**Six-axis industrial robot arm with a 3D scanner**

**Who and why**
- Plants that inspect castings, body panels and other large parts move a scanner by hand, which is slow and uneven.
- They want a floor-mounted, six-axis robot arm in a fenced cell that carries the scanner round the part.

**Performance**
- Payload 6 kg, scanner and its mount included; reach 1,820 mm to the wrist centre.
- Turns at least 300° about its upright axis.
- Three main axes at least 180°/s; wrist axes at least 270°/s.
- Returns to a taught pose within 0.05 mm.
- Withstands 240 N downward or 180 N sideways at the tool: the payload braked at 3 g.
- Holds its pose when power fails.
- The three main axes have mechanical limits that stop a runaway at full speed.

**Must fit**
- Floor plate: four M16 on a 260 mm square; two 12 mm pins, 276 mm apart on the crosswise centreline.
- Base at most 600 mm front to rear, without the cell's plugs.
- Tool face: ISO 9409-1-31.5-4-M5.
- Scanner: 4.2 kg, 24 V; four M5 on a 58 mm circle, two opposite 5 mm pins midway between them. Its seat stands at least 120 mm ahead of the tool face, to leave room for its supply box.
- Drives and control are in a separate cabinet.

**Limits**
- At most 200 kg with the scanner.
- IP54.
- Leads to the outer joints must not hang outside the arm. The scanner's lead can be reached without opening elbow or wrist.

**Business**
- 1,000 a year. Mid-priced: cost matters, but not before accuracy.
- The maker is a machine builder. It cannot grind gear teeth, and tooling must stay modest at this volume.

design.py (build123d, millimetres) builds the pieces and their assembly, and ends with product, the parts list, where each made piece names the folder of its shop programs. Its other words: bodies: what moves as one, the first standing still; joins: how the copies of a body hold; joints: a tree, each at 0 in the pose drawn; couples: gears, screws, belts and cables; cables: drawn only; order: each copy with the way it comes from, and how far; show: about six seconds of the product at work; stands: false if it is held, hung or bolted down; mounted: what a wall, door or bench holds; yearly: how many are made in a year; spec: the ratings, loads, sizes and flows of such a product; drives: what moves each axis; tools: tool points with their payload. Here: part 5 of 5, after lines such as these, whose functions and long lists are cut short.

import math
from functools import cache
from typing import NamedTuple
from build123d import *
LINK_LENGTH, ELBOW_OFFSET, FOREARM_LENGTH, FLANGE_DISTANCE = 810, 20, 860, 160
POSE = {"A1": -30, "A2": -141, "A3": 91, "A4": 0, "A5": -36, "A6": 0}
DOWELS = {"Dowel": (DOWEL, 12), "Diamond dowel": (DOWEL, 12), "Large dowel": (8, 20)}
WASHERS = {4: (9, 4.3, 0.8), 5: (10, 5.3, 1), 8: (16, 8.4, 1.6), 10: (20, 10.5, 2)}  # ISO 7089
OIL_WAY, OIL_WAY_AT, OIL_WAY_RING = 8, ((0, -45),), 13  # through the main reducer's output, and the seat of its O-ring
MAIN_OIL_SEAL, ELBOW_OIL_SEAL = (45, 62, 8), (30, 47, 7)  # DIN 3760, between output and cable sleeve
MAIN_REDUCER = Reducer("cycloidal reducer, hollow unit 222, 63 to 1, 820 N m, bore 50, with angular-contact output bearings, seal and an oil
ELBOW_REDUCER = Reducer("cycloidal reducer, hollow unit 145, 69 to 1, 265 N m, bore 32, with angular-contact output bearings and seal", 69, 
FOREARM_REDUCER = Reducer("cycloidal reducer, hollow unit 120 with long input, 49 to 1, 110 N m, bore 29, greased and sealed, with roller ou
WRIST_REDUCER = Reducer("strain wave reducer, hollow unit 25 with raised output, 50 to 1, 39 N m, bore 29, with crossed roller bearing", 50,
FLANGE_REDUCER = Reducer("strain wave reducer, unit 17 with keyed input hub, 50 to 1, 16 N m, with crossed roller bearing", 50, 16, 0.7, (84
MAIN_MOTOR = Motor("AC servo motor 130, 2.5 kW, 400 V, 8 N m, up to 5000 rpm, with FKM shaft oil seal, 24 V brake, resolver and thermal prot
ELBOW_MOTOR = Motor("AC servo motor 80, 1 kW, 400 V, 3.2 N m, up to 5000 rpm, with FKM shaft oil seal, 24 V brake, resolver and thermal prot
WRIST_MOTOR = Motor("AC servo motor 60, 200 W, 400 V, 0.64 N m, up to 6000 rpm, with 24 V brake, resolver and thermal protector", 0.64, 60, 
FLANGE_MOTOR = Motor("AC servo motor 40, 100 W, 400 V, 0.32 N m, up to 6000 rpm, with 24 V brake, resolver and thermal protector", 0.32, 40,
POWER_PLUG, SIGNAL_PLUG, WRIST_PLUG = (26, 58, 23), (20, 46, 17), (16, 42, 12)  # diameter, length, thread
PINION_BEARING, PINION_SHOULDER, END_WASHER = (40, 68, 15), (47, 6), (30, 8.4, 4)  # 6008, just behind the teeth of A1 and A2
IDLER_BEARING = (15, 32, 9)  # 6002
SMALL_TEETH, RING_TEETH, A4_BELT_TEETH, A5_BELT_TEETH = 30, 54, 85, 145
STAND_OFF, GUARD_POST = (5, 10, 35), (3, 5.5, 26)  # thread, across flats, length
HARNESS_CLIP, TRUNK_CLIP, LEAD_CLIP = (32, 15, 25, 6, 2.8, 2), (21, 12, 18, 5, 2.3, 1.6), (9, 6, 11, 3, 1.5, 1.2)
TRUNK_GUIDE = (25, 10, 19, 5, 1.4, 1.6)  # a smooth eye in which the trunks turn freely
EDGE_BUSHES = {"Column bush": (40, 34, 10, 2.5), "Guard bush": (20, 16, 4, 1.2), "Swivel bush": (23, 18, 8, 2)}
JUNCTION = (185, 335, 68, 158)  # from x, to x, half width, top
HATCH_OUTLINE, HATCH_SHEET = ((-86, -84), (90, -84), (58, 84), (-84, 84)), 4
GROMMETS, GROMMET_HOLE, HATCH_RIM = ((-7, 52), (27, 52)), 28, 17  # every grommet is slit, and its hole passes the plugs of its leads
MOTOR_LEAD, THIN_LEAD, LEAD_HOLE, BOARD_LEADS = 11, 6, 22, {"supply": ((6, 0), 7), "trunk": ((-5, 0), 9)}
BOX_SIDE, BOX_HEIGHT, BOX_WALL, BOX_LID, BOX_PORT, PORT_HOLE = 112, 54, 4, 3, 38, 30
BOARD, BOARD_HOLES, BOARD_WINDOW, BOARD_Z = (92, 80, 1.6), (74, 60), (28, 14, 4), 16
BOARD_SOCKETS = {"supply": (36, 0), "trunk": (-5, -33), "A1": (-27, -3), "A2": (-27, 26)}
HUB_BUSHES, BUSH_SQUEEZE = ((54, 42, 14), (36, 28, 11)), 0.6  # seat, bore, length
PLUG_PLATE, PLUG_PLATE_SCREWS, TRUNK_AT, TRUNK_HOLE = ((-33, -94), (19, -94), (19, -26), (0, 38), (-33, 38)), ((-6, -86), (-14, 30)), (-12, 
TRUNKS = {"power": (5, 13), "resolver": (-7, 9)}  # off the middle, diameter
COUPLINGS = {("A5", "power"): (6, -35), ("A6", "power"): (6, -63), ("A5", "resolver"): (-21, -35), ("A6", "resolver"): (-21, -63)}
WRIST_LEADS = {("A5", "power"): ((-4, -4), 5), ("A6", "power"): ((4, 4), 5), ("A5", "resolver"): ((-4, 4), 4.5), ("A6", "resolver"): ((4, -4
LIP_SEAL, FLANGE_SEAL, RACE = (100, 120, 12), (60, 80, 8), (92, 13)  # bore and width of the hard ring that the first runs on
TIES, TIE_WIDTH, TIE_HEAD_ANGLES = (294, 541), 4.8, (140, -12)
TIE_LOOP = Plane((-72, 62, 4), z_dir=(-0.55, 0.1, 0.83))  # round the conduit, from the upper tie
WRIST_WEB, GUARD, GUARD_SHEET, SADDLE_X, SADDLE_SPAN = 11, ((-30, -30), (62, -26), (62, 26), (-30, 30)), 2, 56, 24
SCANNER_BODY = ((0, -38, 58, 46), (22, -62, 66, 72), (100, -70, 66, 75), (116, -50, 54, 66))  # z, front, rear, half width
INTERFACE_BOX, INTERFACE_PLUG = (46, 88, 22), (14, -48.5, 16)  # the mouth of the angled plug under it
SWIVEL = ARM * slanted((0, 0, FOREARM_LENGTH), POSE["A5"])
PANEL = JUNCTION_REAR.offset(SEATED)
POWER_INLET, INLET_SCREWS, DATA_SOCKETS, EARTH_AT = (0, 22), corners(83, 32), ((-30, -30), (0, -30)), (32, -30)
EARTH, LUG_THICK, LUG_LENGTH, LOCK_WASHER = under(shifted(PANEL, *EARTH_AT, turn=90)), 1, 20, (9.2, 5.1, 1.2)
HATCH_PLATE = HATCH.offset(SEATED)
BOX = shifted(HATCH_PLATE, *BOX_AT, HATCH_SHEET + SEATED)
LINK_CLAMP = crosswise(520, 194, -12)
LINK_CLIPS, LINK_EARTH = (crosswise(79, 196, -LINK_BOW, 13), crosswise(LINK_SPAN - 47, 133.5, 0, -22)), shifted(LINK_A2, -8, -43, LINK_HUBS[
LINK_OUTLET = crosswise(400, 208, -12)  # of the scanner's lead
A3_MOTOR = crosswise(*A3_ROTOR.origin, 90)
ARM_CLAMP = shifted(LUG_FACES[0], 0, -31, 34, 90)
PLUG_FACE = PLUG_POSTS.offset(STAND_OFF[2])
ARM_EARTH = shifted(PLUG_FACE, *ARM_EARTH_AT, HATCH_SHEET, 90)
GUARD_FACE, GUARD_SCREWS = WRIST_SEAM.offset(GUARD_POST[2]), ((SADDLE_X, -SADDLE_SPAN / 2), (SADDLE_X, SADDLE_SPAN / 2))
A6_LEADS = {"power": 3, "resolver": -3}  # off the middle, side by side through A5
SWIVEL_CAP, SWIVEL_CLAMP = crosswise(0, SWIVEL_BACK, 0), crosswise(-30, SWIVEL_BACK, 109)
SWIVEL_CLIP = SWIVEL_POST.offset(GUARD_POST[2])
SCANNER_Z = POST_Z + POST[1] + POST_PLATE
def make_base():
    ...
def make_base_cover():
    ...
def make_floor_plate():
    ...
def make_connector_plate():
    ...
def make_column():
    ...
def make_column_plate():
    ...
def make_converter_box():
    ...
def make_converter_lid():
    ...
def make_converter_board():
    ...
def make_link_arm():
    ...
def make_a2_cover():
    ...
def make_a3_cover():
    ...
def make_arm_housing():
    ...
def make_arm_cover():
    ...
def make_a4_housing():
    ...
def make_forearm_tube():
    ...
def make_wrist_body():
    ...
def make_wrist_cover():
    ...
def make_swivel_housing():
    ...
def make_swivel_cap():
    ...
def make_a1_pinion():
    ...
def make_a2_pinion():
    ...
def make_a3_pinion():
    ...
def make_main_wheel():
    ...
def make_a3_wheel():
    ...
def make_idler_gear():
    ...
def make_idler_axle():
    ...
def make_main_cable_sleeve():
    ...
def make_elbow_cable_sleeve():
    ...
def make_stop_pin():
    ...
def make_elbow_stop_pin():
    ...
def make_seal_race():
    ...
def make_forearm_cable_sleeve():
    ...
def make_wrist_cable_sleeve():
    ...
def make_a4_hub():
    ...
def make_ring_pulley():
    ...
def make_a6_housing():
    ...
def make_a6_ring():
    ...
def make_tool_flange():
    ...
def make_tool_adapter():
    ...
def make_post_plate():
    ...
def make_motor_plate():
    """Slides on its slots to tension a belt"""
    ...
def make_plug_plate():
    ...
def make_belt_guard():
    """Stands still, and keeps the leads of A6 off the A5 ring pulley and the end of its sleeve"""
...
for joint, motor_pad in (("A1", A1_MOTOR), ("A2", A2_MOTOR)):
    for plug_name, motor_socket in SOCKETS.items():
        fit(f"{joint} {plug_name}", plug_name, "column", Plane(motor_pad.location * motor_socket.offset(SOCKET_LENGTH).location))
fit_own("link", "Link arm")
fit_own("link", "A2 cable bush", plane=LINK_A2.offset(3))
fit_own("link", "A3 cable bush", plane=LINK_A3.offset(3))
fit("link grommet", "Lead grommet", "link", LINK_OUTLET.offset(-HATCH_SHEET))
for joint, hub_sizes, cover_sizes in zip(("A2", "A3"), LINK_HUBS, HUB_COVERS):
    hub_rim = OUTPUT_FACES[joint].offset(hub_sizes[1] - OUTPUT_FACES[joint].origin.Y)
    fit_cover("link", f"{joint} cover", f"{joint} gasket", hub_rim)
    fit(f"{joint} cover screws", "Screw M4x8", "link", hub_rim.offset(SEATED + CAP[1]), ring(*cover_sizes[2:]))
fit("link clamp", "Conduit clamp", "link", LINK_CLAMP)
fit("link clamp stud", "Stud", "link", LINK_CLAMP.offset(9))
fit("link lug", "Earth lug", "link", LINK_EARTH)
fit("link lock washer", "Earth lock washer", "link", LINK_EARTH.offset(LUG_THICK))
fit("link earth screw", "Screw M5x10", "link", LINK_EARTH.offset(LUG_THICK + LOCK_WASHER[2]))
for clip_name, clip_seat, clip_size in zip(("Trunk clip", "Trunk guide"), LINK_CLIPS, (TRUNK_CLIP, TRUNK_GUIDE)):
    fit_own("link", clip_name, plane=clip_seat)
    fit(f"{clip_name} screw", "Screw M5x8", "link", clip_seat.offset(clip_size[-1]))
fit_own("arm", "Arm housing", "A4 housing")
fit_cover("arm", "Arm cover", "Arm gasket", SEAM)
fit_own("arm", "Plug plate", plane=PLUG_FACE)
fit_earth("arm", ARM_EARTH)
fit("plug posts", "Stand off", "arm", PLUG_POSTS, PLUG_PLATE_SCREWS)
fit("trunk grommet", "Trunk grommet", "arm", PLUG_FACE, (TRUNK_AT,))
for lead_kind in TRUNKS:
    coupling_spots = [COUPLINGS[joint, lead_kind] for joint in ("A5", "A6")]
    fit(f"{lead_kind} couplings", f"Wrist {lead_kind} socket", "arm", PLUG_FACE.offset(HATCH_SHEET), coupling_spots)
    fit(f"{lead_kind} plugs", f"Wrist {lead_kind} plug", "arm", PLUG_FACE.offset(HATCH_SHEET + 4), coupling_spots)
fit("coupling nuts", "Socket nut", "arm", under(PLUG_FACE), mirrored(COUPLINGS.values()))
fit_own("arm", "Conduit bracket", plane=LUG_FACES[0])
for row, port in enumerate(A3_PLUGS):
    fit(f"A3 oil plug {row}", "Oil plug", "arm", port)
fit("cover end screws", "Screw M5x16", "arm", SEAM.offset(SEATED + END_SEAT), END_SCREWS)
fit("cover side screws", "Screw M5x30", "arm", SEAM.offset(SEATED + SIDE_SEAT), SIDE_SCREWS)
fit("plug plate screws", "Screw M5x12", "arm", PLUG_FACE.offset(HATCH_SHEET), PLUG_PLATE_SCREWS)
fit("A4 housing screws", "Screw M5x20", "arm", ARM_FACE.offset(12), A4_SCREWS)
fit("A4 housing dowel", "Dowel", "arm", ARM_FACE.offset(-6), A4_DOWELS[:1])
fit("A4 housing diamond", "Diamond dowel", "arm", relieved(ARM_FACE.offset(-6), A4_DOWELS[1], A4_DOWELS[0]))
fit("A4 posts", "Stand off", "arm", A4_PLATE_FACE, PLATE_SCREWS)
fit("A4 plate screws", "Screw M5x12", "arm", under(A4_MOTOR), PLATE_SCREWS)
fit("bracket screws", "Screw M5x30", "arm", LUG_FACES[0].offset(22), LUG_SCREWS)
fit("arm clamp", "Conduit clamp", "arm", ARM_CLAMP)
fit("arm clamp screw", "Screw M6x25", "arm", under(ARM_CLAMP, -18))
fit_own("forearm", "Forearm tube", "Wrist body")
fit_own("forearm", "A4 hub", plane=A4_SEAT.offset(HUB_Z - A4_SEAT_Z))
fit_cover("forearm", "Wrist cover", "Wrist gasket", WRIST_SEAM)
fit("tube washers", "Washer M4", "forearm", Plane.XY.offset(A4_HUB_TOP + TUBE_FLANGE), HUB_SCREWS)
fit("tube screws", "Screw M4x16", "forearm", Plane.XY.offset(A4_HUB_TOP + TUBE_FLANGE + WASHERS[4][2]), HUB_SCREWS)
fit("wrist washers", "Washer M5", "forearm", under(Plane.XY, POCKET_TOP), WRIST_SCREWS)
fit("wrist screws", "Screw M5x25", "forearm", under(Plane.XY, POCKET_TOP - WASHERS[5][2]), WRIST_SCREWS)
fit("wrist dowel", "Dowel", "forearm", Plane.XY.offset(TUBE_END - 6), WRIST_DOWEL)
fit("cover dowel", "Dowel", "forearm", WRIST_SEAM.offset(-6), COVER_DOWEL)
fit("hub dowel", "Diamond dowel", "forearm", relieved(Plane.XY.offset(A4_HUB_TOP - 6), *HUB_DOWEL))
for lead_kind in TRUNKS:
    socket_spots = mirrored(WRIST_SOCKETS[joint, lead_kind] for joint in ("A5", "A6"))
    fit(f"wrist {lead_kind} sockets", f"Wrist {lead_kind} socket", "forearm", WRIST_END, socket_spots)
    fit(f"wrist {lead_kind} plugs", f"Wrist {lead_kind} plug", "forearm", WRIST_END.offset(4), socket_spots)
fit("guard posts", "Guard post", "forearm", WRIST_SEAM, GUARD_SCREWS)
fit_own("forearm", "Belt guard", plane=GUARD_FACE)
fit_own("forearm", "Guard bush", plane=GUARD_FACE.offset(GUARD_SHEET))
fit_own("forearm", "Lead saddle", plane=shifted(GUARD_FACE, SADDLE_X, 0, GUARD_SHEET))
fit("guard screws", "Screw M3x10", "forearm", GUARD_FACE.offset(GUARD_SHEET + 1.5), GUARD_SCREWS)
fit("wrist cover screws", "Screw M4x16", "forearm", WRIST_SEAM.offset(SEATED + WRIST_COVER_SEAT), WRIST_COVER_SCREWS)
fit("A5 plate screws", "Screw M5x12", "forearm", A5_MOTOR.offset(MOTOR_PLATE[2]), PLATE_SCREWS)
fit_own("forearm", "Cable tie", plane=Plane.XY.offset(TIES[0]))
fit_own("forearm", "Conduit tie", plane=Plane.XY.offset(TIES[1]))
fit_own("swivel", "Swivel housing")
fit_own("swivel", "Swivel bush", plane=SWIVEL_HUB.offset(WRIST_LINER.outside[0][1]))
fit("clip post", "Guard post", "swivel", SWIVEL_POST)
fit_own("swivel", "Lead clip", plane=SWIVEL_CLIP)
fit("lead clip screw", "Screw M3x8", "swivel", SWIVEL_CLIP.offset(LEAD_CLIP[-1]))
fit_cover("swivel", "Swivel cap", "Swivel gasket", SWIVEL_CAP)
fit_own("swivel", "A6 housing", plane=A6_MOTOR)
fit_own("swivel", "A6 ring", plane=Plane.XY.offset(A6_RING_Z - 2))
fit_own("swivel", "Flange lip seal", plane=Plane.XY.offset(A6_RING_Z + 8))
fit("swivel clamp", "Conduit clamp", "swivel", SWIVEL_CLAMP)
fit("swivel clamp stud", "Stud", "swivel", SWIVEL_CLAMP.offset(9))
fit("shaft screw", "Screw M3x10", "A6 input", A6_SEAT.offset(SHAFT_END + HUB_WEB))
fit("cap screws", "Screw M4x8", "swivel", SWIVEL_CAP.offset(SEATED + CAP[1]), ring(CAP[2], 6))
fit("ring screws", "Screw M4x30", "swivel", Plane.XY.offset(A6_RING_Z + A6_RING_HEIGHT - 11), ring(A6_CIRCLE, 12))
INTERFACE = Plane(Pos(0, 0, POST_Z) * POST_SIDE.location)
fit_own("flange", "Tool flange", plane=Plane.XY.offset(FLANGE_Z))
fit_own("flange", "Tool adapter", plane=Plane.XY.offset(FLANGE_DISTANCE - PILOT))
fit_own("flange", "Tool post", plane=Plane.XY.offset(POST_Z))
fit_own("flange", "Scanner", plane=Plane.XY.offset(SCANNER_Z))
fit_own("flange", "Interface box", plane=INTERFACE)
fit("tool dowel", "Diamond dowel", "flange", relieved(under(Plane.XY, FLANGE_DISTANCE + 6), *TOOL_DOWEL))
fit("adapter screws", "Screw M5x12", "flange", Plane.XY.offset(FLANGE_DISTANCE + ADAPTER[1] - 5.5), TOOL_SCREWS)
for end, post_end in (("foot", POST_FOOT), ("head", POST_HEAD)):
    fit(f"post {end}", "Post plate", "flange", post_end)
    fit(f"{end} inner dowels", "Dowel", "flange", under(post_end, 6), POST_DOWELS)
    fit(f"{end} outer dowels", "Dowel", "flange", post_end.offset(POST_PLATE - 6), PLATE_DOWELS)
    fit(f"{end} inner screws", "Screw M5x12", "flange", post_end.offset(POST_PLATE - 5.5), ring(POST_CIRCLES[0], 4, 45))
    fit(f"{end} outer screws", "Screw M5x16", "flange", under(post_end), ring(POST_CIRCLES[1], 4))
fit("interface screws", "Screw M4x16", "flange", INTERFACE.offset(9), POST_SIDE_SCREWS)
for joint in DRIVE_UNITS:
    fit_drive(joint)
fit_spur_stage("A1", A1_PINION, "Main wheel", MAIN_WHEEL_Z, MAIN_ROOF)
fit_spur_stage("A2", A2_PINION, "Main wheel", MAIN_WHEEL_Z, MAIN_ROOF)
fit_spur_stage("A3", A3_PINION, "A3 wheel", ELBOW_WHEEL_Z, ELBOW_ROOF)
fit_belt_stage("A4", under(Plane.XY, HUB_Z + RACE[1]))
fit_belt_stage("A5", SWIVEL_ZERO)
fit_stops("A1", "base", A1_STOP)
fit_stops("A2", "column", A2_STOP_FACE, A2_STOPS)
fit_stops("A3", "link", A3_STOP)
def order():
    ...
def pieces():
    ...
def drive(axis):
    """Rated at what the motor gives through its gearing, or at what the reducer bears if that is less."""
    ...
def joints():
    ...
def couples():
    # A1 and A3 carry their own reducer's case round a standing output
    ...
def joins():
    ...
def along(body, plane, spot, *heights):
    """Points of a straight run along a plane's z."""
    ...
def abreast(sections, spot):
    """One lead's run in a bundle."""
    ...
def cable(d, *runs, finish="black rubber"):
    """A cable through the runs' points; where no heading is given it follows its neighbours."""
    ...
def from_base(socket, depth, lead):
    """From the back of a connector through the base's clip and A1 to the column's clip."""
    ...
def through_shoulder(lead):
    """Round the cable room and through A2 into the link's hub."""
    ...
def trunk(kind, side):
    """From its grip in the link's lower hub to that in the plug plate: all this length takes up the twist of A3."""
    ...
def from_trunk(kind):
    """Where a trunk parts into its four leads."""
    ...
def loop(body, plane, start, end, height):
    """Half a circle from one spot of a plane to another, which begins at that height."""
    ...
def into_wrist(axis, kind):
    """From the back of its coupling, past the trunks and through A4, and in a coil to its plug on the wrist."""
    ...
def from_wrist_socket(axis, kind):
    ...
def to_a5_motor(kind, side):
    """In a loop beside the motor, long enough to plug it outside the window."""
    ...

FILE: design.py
def into_swivel(kind, side):
    """Past the A5 motor, up between the runs of the belt and under the saddle; then free through A5 and once round the swivel's room to the clip before the A6 motor."""
    x, z, guard = A6_LEADS[kind], FOREARM_LENGTH, GUARD_FACE.origin.Y - GUARD_SHEET
    top = guard - WRIST_LEADS["A6", kind][1] / 2
    past = via("forearm", (side * 40, -20, 680, 0, 0, 1), (side * 40, -28, 722, 0, -0.2, 1), (side * 22, -40, 739.5, -side, -0.4, 0), (x, -62, 756, 0, -1, 1), (x, -86, z - 84, 0, -1, 0.5), (x, top, z - SADDLE_X - 7, 0, 0, 1), (x, top, z - SADDLE_X + 4, 0, 0, 1))
    free = bundle(
        Vector(0, 1, 0),
        via("forearm", (0, guard - 4, z - 14, 0, 0, 1), (0, guard + 11, z + 2, 0, 1, 0)),
        via("swivel", (0, -24, 0, 0, 1, 0), (0, 20, 0, 0, 1, 0), (20, 41, -6, 1, 0, -0.2), (48, 42, 22, 0, 0, 1), (2, 40, 54, -1, 0, 0), (-52, 30, 6, 0, -0.3, -1), (-28, 12, -27, 1, -0.5, -0.4)),
        through_clip("swivel", SWIVEL_CLIP, LEAD_CLIP, -1),
    )
    spot = free[0][1].to_local_coords(free[0][1].origin + Vector(0.8 * x, 0, 0))
    return from_wrist_socket("A6", kind) + past + abreast(free, spot) + via("swivel", (50, -4.5 * side, 12, 0, 0, 1), (27, -4.5 * side, 35, -1, 0, 0))


def lug_end(body, face):
    return [(body, face.from_local_coords((LUG_LENGTH, 0, 3)), -face.x_dir)]


def plug_end(axis, name):
    """The run into a plug of A1 or A2."""
    plug = Plane(FITTED[f"{axis} {name}"][2][0])
    return [("column", plug.offset(PLUG_SIZES[name][1]).origin, -plug.z_dir)]


def into_box(row):
    entry = Plane(FITTED[f"box grommet {row}"][2][0])
    return along("column", entry, (0, 0), 22, -3) + [("column", BOX.from_local_coords((*BOARD_SOCKETS[f"A{row + 1}"], BOARD_Z + BOARD[2] + 2)), -BOX.z_dir)]


def from_board(socket):
    """From the board's window, where the jacket ends, down through the port."""
    return along("column", BOX, BOARD_LEADS[socket][0], BOARD_Z + BOARD[2], -HATCH_SHEET - 3)


def board_loop(socket):
    """The cores' slack from the window to their socket."""
    start, end, top = BOARD_LEADS[socket][0], BOARD_SOCKETS[socket], BOARD_Z + BOARD[2]
    return along("column", BOX, start, top, top + 1)[:1] + loop("column", BOX, start, end, top + 12) + along("column", BOX, end, top + 1, top)[1:]

def elbow_motor_socket(side):
    """The run into a socket of the A3 motor."""
    return [("arm", A3_MOTOR.from_local_coords((ELBOW_MOTOR.side / 2 + 7, 4.5 * side, 9 - 0.8 * ELBOW_MOTOR.length)), -A3_MOTOR.x_dir)]


def behind_socket(axis, side):
    """The run into a socket of A4 or A5, along the motor toward its flange: the plug stands out no further than the socket."""
    return along(CARRIERS[axis], DRIVE_UNITS[axis][3], (WRIST_MOTOR.side / 2 + 3, 4.5 * side), -0.9 * WRIST_MOTOR.length, -0.8 * WRIST_MOTOR.length)


def cables():
    inlet = lambda x, y: (POWER_INLET[0] + x, POWER_INLET[1] + y)
    grommet = lambda row: along("column", HATCH_PLATE, GROMMETS[row], -3, 7)
    grey, rear = "dark grey rubber", SCANNER_BODY[1][2] + 20
    conduit = [
        *along("link", radial(LINK_CLAMP, 0, CLAMP_EYE), (0, 0), -30, 14),
        *via("link", *CONDUIT_BOW["link"]),
        *via("arm", *CONDUIT_BOW["arm"], (152, -46, 80, 0.15, -0.25, 1)),
        *along("arm", radial(ARM_CLAMP, 0, CLAMP_EYE), (0, 0), -12, 12),
        *via("arm", (145, -42, 199)),
        *via("forearm", (86, 40, 295), (26, 82, 370), (*(TIE_LOOP.origin + Vector(0, 0, TIES[1])), *TIE_LOOP.z_dir), (-123, 95, 613), (-165, 95, 692), (-189, 95, 791), (-169, 95, 876), (-122, 95, 954)),
        *via("swivel", (-102, 93, 92)),
        *along("swivel", radial(SWIVEL_CLAMP, 0, CLAMP_EYE), (0, 0), -10, 12),
    ]
    a6_slack = via("swivel", (4, 120, 122, 0, 1, 0.5), (-50, 172, 185)) + via("flange", (-50, 168, 256), (-22, 108, 268), (16, 66, 214), (*INTERFACE.from_local_coords(INTERFACE_PLUG), 0, -1, 0))  # a turn round the post each way
    to_conduit = from_base(DATA_SOCKETS[1], 7, "scanner") + via("column", (-58, 42, 384, -1, 0, 0)) + through_shoulder("scanner") + via("link", (30, 222, -18, 1, 0, 0.6), (85, 208, 10, 1, -0.1, 0.1), (210, 206, 15, 1, -0.1, -0.2), (372, 172, -12, 1, 0, 0)) + along("link", LINK_OUTLET, (0, 0), -8, 4) + via("link", (428, 238, -12, 1, 0, 0))
    return [
        cable(MOTOR_LEAD, from_base(inlet(0, 6), 10, "A1"), via("column", (-42, 14, 380, -1, -0.4, 0.7)), grommet(0), via("column", (-28, -78, 424), (10, -90, 426), (66, -88, 401), (128, -88, 381), (172, -87, 402)), plug_end("A1", "Power plug"), finish=grey),
        cable(MOTOR_LEAD, from_base(inlet(15, -3), 10, "A2"), grommet(1), via("column", (8, -58, 436), (46, -52, 488), (30, -72, 524)), plug_end("A2", "Power plug"), finish=grey),
        cable(TRUNKS["power"][1], from_base(inlet(-15, -3), 10, "power"), via("column", (-72, 38, 369, -1, 0, 0)), through_shoulder("power"), trunk("power", 1)),
        cable(BOARD_LEADS["supply"][1], from_base(DATA_SOCKETS[0], 7, "supply"), via("column", (-34, 58, 360, -1, 0.7, -0.1), (-62, 66, 330, -0.3, -0.2, -1), (-58, 38, 302, 0.4, -1, -0.1)), [(body, point, -heading) for body, point, heading in from_board("supply")[::-1]]),
        cable(TRUNKS["resolver"][1], from_board("trunk"), via("column", (-98, 10, 346, -1, 0.1, 0.7)), through_shoulder("resolver"), trunk("resolver", -1)),
        cable(THIN_LEAD, [(body, point, -heading) for body, point, heading in plug_end("A1", "Resolver plug")], via("column", (92, -98, 426), (46, -102, 424), (-20, -104, 432), (-120, -78, 424), (-166, -70, 376)), into_box(0)),
        cable(THIN_LEAD, [(body, point, -heading) for body, point, heading in plug_end("A2", "Resolver plug")], via("column", (-8, -92, 441), (-60, -60, 434), (-122, -58, 414), (-150, -62, 384)), into_box(1)),
        *(cable(d - 4, board_loop(socket)) for socket, (_, d) in BOARD_LEADS.items()),
        *(cable(d, from_trunk(kind), via("arm", (-22 + 3 * side, -86, 14 + 4 * side), (-52, -102, 34 + 4 * side, -1, -0.2, 0)), elbow_motor_socket(-side)) for d, kind, side in ((7, "power", 1), (5, "resolver", -1))),
        *(cable(d, from_trunk(kind), via("arm", (-24, -62 + 3 * side, 18, -0.7, 0, 1)), behind_socket("A4", -side)) for d, kind, side in ((5, "power", 1), (4.5, "resolver", -1))),
        *(cable(d, from_trunk(kind), loop("arm", PLUG_FACE, (TRUNK_AT[0], TRUNKS[kind][0]), COUPLINGS[axis, kind], HATCH_SHEET + 4 + WRIST_PLUG[1])) for (axis, kind), (_, d) in WRIST_LEADS.items()),
        *(cable(d, into_wrist(*lead)) for lead, (_, d) in WRIST_LEADS.items()),
        *(cable(WRIST_LEADS["A5", kind][1], to_a5_motor(kind, side)) for kind, side in (("power", -1), ("resolver", 1))),
        *(cable(WRIST_LEADS["A6", kind][1], into_swivel(kind, side)) for kind, side in (("power", 1), ("resolver", -1))),
        cable(4, via("base", (PANEL.origin.X - 10, 28, 110, -1, 0, 0), (JUNCTION[1] - 29, 30, 90, 0, 0, -1), (*EARTH.from_local_coords((LUG_LENGTH, 0, 3)), 0, 0, -1)), finish="green plastic"),
        cable(4, from_base(inlet(-12, 11), 10, "earth"), via("column", (-62, 26, 358, -1, 0, 0)), through_shoulder("earth"), via("link", (20, 185, -25, 1, 0.6, 0.8), (34, 190, -6, 0, 0, 1)), lug_end("link", LINK_EARTH), finish="green plastic"),
        cable(4, from_trunk("power"), via("arm", (-20, -66, 28, -0.3, 0, 1), (-26, -66, 44, 0, 0, 1), (-26, -54, 56, 0, 1, 0)), lug_end("arm", ARM_EARTH), finish="green plastic"),
        cable(THIN_LEAD, to_conduit, conduit, a6_slack),
        cable(CONDUIT, conduit, finish="black plastic"),
        *(cable(4.5, via("flange", (30, y + 24, INTERFACE.origin.Z + 44, 0.5, 0, 1), (84, y, 290), (136, y, 266 - drop), (186, y, 248 - drop), (214, y, 262), (196, y, 294), (140, y, 330), (rear, y, SCANNER_Z + 40, -1, 0, 0))) for y, drop in ((-40, 4), (-26, 0))),
    ]


if __name__ == "__main__":
    assembly = Compound(children=[
        *copies("Base", make_base()),  # Base
        *copies("Column", make_column()),  # Column
        *copies("Link arm", make_link_arm()),  # Link arm
        *copies("Arm housing", make_arm_housing()),  # Arm housing
        *copies("Arm cover", make_arm_cover()),  # Arm cover
        *copies("A4 housing", make_a4_housing()),  # A4 housing
        *copies("Forearm tube", make_forearm_tube()),  # Forearm tube
        *copies("Wrist body", make_wrist_body()),  # Wrist body
        *copies("Wrist cover", make_wrist_cover()),  # Wrist cover
        *copies("Swivel housing", make_swivel_housing()),  # Swivel housing
        *copies("Converter box", make_converter_box()),  # Converter box
        *copies("Base cover", make_base_cover()),  # Base cover
        *copies("Floor plate", make_floor_plate()),  # Floor plate
        *copies("Connector plate", make_connector_plate()),  # Connector plate
        *copies("Converter lid", make_converter_lid()),  # Converter lid
        *copies("Column plate", make_column_plate()),  # Column plate
        *copies("Motor plate", make_motor_plate()),  # Motor plate
        *copies("Swivel cap", make_swivel_cap()),  # Swivel cap
        *copies("A2 cover", make_a2_cover()),  # A2 cover
        *copies("A3 cover", make_a3_cover()),  # A3 cover
        *copies("Plug plate", make_plug_plate()),  # Plug plate
        *copies("Belt guard", make_belt_guard()),  # Belt guard
        *copies("A1 pinion", make_a1_pinion()),  # A1 pinion
        *copies("A2 pinion", make_a2_pinion()),  # A2 pinion
        *copies("A3 pinion", make_a3_pinion()),  # A3 pinion
        *copies("Main wheel", make_main_wheel()),  # Main wheel
        *copies("A3 wheel", make_a3_wheel()),  # A3 wheel
        *copies("Idler gear", make_idler_gear()),  # Idler gear
        *copies("Idler axle", make_idler_axle()),  # Idler axle
        *copies("Stop pin", make_stop_pin()),  # Stop pin
        *copies("Elbow stop pin", make_elbow_stop_pin()),  # Elbow stop pin
        *copies("Seal race", make_seal_race()),  # Seal race
        *copies("Tool flange", make_tool_flange()),  # Tool flange
        *copies("A4 hub", make_a4_hub()),  # A4 hub
        *copies("A6 housing", make_a6_housing()),  # A6 housing
        *copies("Ring pulley", make_ring_pulley()),  # Ring pulley
        *copies("Conduit bracket", make_conduit_bracket()),  # Conduit bracket
        *copies("Main cable sleeve", make_main_cable_sleeve()),  # Main cable sleeve
        *copies("Elbow cable sleeve", make_elbow_cable_sleeve()),  # Elbow cable sleeve
        *copies("Forearm cable sleeve", make_forearm_cable_sleeve()),  # Forearm cable sleeve
        *copies("Wrist cable sleeve", make_wrist_cable_sleeve()),  # Wrist cable sleeve
        *copies("A6 ring", make_a6_ring()),  # A6 ring
        *copies("Tool adapter", make_tool_adapter()),  # Tool adapter
        *copies("Post plate", make_post_plate()),  # Post plate
        *copies("Tool post", make_tool_post()),  # Tool post
        *copies("Converter board", make_converter_board()),  # Converter board
        *copies("Base gasket", make_base_gasket()),  # Base gasket
        *copies("Connector gasket", make_connector_gasket()),  # Connector gasket
        *copies("Column gasket", make_column_gasket()),  # Column gasket
        *copies("Box gasket", make_box_gasket()),  # Box gasket
        *copies("Lid gasket", make_lid_gasket()),  # Lid gasket
        *copies("A2 gasket", make_a2_gasket()),  # A2 gasket
        *copies("A3 gasket", make_a3_gasket()),  # A3 gasket
        *copies("Arm gasket", make_arm_gasket()),  # Arm gasket
        *copies("Wrist gasket", make_wrist_gasket()),  # Wrist gasket
        *copies("Swivel gasket", make_swivel_gasket()),  # Swivel gasket
        *copies("Main reducer case", make_reducer_case(MAIN_REDUCER)),  # Main reducer case
        *copies("Main reducer output", make_reducer_output(MAIN_REDUCER)),  # Main reducer output
        *copies("Main reducer input", make_reducer_input(MAIN_REDUCER)),  # Main reducer input
        *copies("Elbow reducer case", make_reducer_case(ELBOW_REDUCER)),  # Elbow reducer case
        *copies("Elbow reducer output", make_reducer_output(ELBOW_REDUCER)),  # Elbow reducer output
        *copies("Elbow reducer input", make_reducer_input(ELBOW_REDUCER)),  # Elbow reducer input
        *copies("Forearm reducer case", make_reducer_case(FOREARM_REDUCER)),  # Forearm reducer case
        *copies("Forearm reducer output", make_reducer_output(FOREARM_REDUCER)),  # Forearm reducer output
        *copies("Forearm reducer input", make_reducer_input(FOREARM_REDUCER)),  # Forearm reducer input
        *copies("Wrist reducer case", make_reducer_case(WRIST_REDUCER)),  # Wrist reducer case
        *copies("Wrist reducer output", make_reducer_output(WRIST_REDUCER)),  # Wrist reducer output
        *copies("Wrist reducer input", make_reducer_input(WRIST_REDUCER)),  # Wrist reducer input
        *copies("Flange reducer case", make_reducer_case(FLANGE_REDUCER)),  # Flange reducer case
        *copies("Flange reducer output", make_reducer_output(FLANGE_REDUCER)),  # Flange reducer output
        *copies("Flange reducer input", make_reducer_input(FLANGE_REDUCER)),  # Flange reducer input
        *copies("Main motor case", make_motor_case(MAIN_MOTOR)),  # Main motor case
        *copies("Main motor stator", make_motor_part(MAIN_MOTOR, "stator")),  # Main motor stator
        *copies("Main motor rotor", make_motor_rotor(MAIN_MOTOR)),  # Main motor rotor
        *copies("Main motor bearing", make_motor_part(MAIN_MOTOR, "bearing")),  # Main motor bearing
        *copies("Main motor brake", make_motor_part(MAIN_MOTOR, "brake")),  # Main motor brake
        *copies("Main motor resolver", make_motor_part(MAIN_MOTOR, "resolver")),  # Main motor resolver
        *copies("Main motor seal", make_lip_seal(MAIN_MOTOR.seal)),  # Main motor seal
        *copies("Elbow motor case", make_motor_case(ELBOW_MOTOR)),  # Elbow motor case
        *copies("Elbow motor stator", make_motor_part(ELBOW_MOTOR, "stator")),  # Elbow motor stator
        *copies("Elbow motor rotor", make_motor_rotor(ELBOW_MOTOR)),  # Elbow motor rotor
        *copies("Elbow motor bearing", make_motor_part(ELBOW_MOTOR, "bearing")),  # Elbow motor bearing
        *copies("Elbow motor brake", make_motor_part(ELBOW_MOTOR, "brake")),  # Elbow motor brake
        *copies("Elbow motor resolver", make_motor_part(ELBOW_MOTOR, "resolver")),  # Elbow motor resolver
        *copies("Elbow motor seal", make_lip_seal(ELBOW_MOTOR.seal)),  # Elbow motor seal
        *copies("Wrist motor case", make_motor_case(WRIST_MOTOR)),  # Wrist motor case
        *copies("Wrist motor stator", make_motor_part(WRIST_MOTOR, "stator")),  # Wrist motor stator
        *copies("Wrist motor rotor", make_motor_rotor(WRIST_MOTOR)),  # Wrist motor rotor
        *copies("Wrist motor bearing", make_motor_part(WRIST_MOTOR, "bearing")),  # Wrist motor bearing
        *copies("Wrist motor brake", make_motor_part(WRIST_MOTOR, "brake")),  # Wrist motor brake
        *copies("Wrist motor resolver", make_motor_part(WRIST_MOTOR, "resolver")),  # Wrist motor resolver
        *copies("Flange motor case", make_motor_case(FLANGE_MOTOR)),  # Flange motor case
        *copies("Flange motor stator", make_motor_part(FLANGE_MOTOR, "stator")),  # Flange motor stator
        *copies("Flange motor rotor", make_motor_rotor(FLANGE_MOTOR)),  # Flange motor rotor
        *copies("Flange motor bearing", make_motor_part(FLANGE_MOTOR, "bearing")),  # Flange motor bearing
        *copies("Flange motor brake", make_motor_part(FLANGE_MOTOR, "brake")),  # Flange motor brake
        *copies("Flange motor resolver", make_motor_part(FLANGE_MOTOR, "resolver")),  # Flange motor resolver
        *copies("Main case O ring", make_o_ring(MAIN_REDUCER.body[0])),  # Main case O ring
        *copies("Main spigot O ring", make_o_ring(MAIN_MOTOR.spigot[0])),  # Main spigot O ring
        *copies("Elbow case O ring", make_o_ring(ELBOW_REDUCER.body[0])),  # Elbow case O ring
        *copies("Elbow spigot O ring", make_o_ring(ELBOW_MOTOR.spigot[0])),  # Elbow spigot O ring
        *copies("Oil way O ring", make_o_ring(OIL_WAY_RING)),  # Oil way O ring
        *copies("A4 belt", make_belt(A4_BELT_TEETH)),  # A4 belt
        *copies("A5 belt", make_belt(A5_BELT_TEETH)),  # A5 belt
        *copies("Power plug", make_plug(*POWER_PLUG)),  # Power plug
        *copies("Resolver plug", make_plug(*SIGNAL_PLUG)),  # Resolver plug
        *copies("Wrist power plug", make_plug(*WRIST_PLUG)),  # Wrist power plug
        *copies("Wrist resolver plug", make_plug(*WRIST_PLUG)),  # Wrist resolver plug
        *copies("Wrist power socket", make_coupling()),  # Wrist power socket
        *copies("Wrist resolver socket", make_coupling()),  # Wrist resolver socket
        *copies("Motor pulley", make_motor_pulley()),  # Motor pulley
        *copies("Wrist lip seal", make_lip_seal(LIP_SEAL)),  # Wrist lip seal
        *copies("Main oil seal", make_lip_seal(MAIN_OIL_SEAL)),  # Main oil seal
        *copies("Elbow oil seal", make_lip_seal(ELBOW_OIL_SEAL)),  # Elbow oil seal
        *copies("Flange lip seal", make_lip_seal(FLANGE_SEAL)),  # Flange lip seal
        *copies("Idler bearing inner ring", make_bush(20.4, IDLER_BEARING[0], IDLER_BEARING[2])),  # Idler bearing inner ring
        *copies("Idler bearing outer ring", make_bush(IDLER_BEARING[1], 20.5, IDLER_BEARING[2])),  # Idler bearing outer ring
        *copies("Pinion bearing inner ring", make_bearing_inner_ring()),  # Pinion bearing inner ring
        *copies("Pinion bearing outer ring", make_bearing_outer_ring()),  # Pinion bearing outer ring
        *copies("Shaft end washer", make_bush(*END_WASHER)),  # Shaft end washer
        *copies("Washer M4", make_bush(*WASHERS[4])),  # Washer M4
        *copies("Washer M5", make_bush(*WASHERS[5])),  # Washer M5
        *copies("Washer M8", make_bush(*WASHERS[8])),  # Washer M8
        *copies("Washer M10", make_bush(*WASHERS[10])),  # Washer M10
        *copies("Dowel", make_dowel(*DOWELS["Dowel"])),  # Dowel
        *copies("Diamond dowel", make_diamond_dowel("Diamond dowel")),  # Diamond dowel
        *copies("Large dowel", make_diamond_dowel("Large dowel")),  # Large dowel
        *copies("Stand off", make_stand_off(*STAND_OFF)),  # Stand off
        *copies("Guard post", make_stand_off(*GUARD_POST)),  # Guard post
        *copies("Lead saddle", make_lead_saddle()),  # Lead saddle
        *copies("Stop buffer", make_buffer("A1")),  # Stop buffer
        *copies("Shoulder stop buffer", make_buffer("A2")),  # Shoulder stop buffer
        *copies("Elbow stop buffer", make_buffer("A3")),  # Elbow stop buffer
        *copies("Oil plug", make_oil_plug()),  # Oil plug
        *copies("Grommet", make_grommet(GROMMET_HOLE, [((0, 0), MOTOR_LEAD)])),  # Grommet
        *copies("Power inlet", make_power_inlet()),  # Power inlet
        *copies("Data socket", make_data_socket()),  # Data socket
        *copies("Socket nut", make_nut(16, 19, 4)),  # Socket nut
        *copies("Earth stud", make_screw(5, 12)),  # Earth stud
        *copies("Earth lug", make_earth_lug()),  # Earth lug
        *copies("Earth lock washer", make_bush(*LOCK_WASHER)),  # Earth lock washer
        *copies("Earth nut", make_nut(5, 8, 4.7)),  # Earth nut
        *copies("Port grommet", make_grommet(PORT_HOLE, BOARD_LEADS.values())),  # Port grommet
        *copies("Lead grommet", make_grommet(LEAD_HOLE, [((0, 0), THIN_LEAD)], barb=0.3)),  # Lead grommet
        *copies("Trunk grommet", make_grommet(TRUNK_HOLE, [((0, y), d) for y, d in TRUNKS.values()])),  # Trunk grommet
        *copies("Column bush", make_edge_bush(*EDGE_BUSHES["Column bush"])),  # Column bush
        *copies("Guard bush", make_edge_bush(*EDGE_BUSHES["Guard bush"])),  # Guard bush
        *copies("Swivel bush", make_edge_bush(*EDGE_BUSHES["Swivel bush"])),  # Swivel bush
        *copies("Harness insert", make_harness_insert()),  # Harness insert
        *copies("Harness clip", make_p_clip(HARNESS_CLIP)),  # Harness clip
        *copies("Trunk clip", make_p_clip(TRUNK_CLIP)),  # Trunk clip
        *copies("Trunk guide", make_p_clip(TRUNK_GUIDE)),  # Trunk guide
        *copies("Lead clip", make_p_clip(LEAD_CLIP)),  # Lead clip
        *copies("A2 cable bush", make_bush(HUB_BUSHES[0][0] + BUSH_SQUEEZE, *HUB_BUSHES[0][1:])),  # A2 cable bush
        *copies("A3 cable bush", make_bush(HUB_BUSHES[1][0] + BUSH_SQUEEZE, *HUB_BUSHES[1][1:])),  # A3 cable bush
        *copies("Conduit clamp", make_conduit_clamp()),  # Conduit clamp
        *copies("Cable tie", make_cable_tie()),  # Cable tie
        *copies("Conduit tie", make_cable_tie(TIE_LOOP)),  # Conduit tie
        *copies("Interface box", make_interface_box()),  # Interface box
        *copies("Scanner", make_scanner()),  # Scanner
        *copies("Screw M3x8", make_screw(3, 8)),  # Screw M3x8
        *copies("Screw M3x10", make_screw(3, 10)),  # Screw M3x10
        *copies("Screw M3x12", make_screw(3, 12)),  # Screw M3x12
        *copies("Screw M4x8", make_screw(4, 8)),  # Screw M4x8
        *copies("Screw M4x10", make_screw(4, 10)),  # Screw M4x10
        *copies("Screw M4x12", make_screw(4, 12)),  # Screw M4x12
        *copies("Screw M4x16", make_screw(4, 16)),  # Screw M4x16
        *copies("Screw M4x30", make_screw(4, 30)),  # Screw M4x30
        *copies("Screw M5x8", make_screw(5, 8)),  # Screw M5x8
        *copies("Screw M5x10", make_screw(5, 10)),  # Screw M5x10
        *copies("Screw M5x12", make_screw(5, 12)),  # Screw M5x12
        *copies("Screw M5x16", make_screw(5, 16)),  # Screw M5x16
        *copies("Screw M5x20", make_screw(5, 20)),  # Screw M5x20
        *copies("Screw M5x25", make_screw(5, 25)),  # Screw M5x25
        *copies("Screw M5x30", make_screw(5, 30)),  # Screw M5x30
        *copies("Screw M6x10", make_screw(6, 10)),  # Screw M6x10
        *copies("Screw M6x12", make_screw(6, 12)),  # Screw M6x12
        *copies("Screw M6x25", make_screw(6, 25)),  # Screw M6x25
        *copies("Screw M6x35", make_screw(6, 35)),  # Screw M6x35
        *copies("Screw M8x25", make_screw(8, 25)),  # Screw M8x25
        *copies("Screw M8x30", make_screw(8, 30)),  # Screw M8x30
        *copies("Screw M8x40", make_screw(8, 40)),  # Screw M8x40
        *copies("Screw M10x35", make_screw(10, 35)),  # Screw M10x35
        *copies("Screw M10x40", make_screw(10, 40)),  # Screw M10x40
        *copies("Set screw M4x4", make_set_screw(4, 4)),  # Set screw M4x4
        *copies("Set screw M5x5", make_set_screw(5, 5)),  # Set screw M5x5
        *copies("Stud", make_stud()),  # Stud
    ])

product = {
    "name": "Six-axis industrial robot arm, 6 kg, 1820 mm reach, with 3D scanner",
    "yearly": 1000,
    "pieces": pieces(),

    "bodies": {body: names(*(key for key in FITTED if FITTED[key][1] == body)) for body in dict.fromkeys(entry[1] for entry in FITTED.values())},
    "joins": joins(),  # set screws, studs and the screws of gears, pulleys and reducers also have thread locker
    "joints": joints(),  # the ranges are the controller's; on A1 to A3 buffered stop pins stand just beyond
    "couples": couples(),
    "drives": [drive(axis) for axis in POSE],
    "tools": [{"on": "Tool flange-1", "at": list((SWIVEL * Pos(0, 0, FLANGE_DISTANCE)).position), "payload_kg": 6}],  # scanner and post count toward these 6 kg, and don't come on top
    # Rails, all from the cabinet, whose two-channel stop circuit cuts the inverters and drops the brakes:
    #   400 V three-phase from six inverters, by the power inlet: A1 10 A and A2 14 A peak (11 mm leads),
    #     A3 6 A, A4 and A5 2 A, A6 1 A (13 mm trunk to the plug plate, then one lead to each motor, those of the wrist by M12 couplings there and in the wrist's end wall)
    #   24 V, 3.5 A from the brake output: a pair of cores in each of these leads
    #   24 V, 0.3 A by the first data socket to the converter board (7 mm lead, with the RS-485 pair); the board excites and
    #     reads the six resolvers and the thermal protectors (6 mm leads to A1 and A2; 9 mm trunk to the plug plate, then one lead to each motor)
    #   24 V, 1.8 A by the second data socket to the scanner (6 mm lead, in the conduit from the link on)
    #   protective earth: from the inlet to the base's stud, the link arm's lug and, by a core of the trunk, the plug plate's stud; a core in each motor lead earths the link that carries the motor
    # The cabinet fuses each rail, and the board has its own fuse too.
    # Every lead that crosses an axis is torsion cable for 360 degrees a metre each way, laid untwisted at mid-range
    "cables": cables(),  # inner leads end in latching plugs, and the conduit is corrugated, is latched by its ribs in the first and the last holder and slides in the others
    "order": order(),
    "show": [
        {"move": {"A1": 35, "A2": 55, "A3": -10, "A5": -25}, "seconds": 1.3},
        {"move": {"A1": -35, "A4": 35, "A6": -40}, "seconds": 1.4},
        {"move": {"A1": 0, "A2": 75, "A3": -30, "A4": 0, "A5": 105, "A6": 90}, "seconds": 1.4},
        {"move": {"A1": 40, "A4": -40, "A6": 170}, "seconds": 1},
        {"move": {axis: 0 for axis in POSE}, "seconds": 1.4},
    ],
    "stands": False,
    "mounted": ["Base-1"],
    "spec": {
        "grams": 173000,
        "ip": 54,
        "mates": [["Tool flange-1", "PCD 31.5"], ["Base-1", "holes 260"]],
        "loads": [{"on": "Tool flange-1", "newtons": 240, "way": [0, 0, -1]}, {"on": "Tool flange-1", "newtons": 180, "way": [0, 1, 0]}],  # the payload, braked at 3 g
    },
}
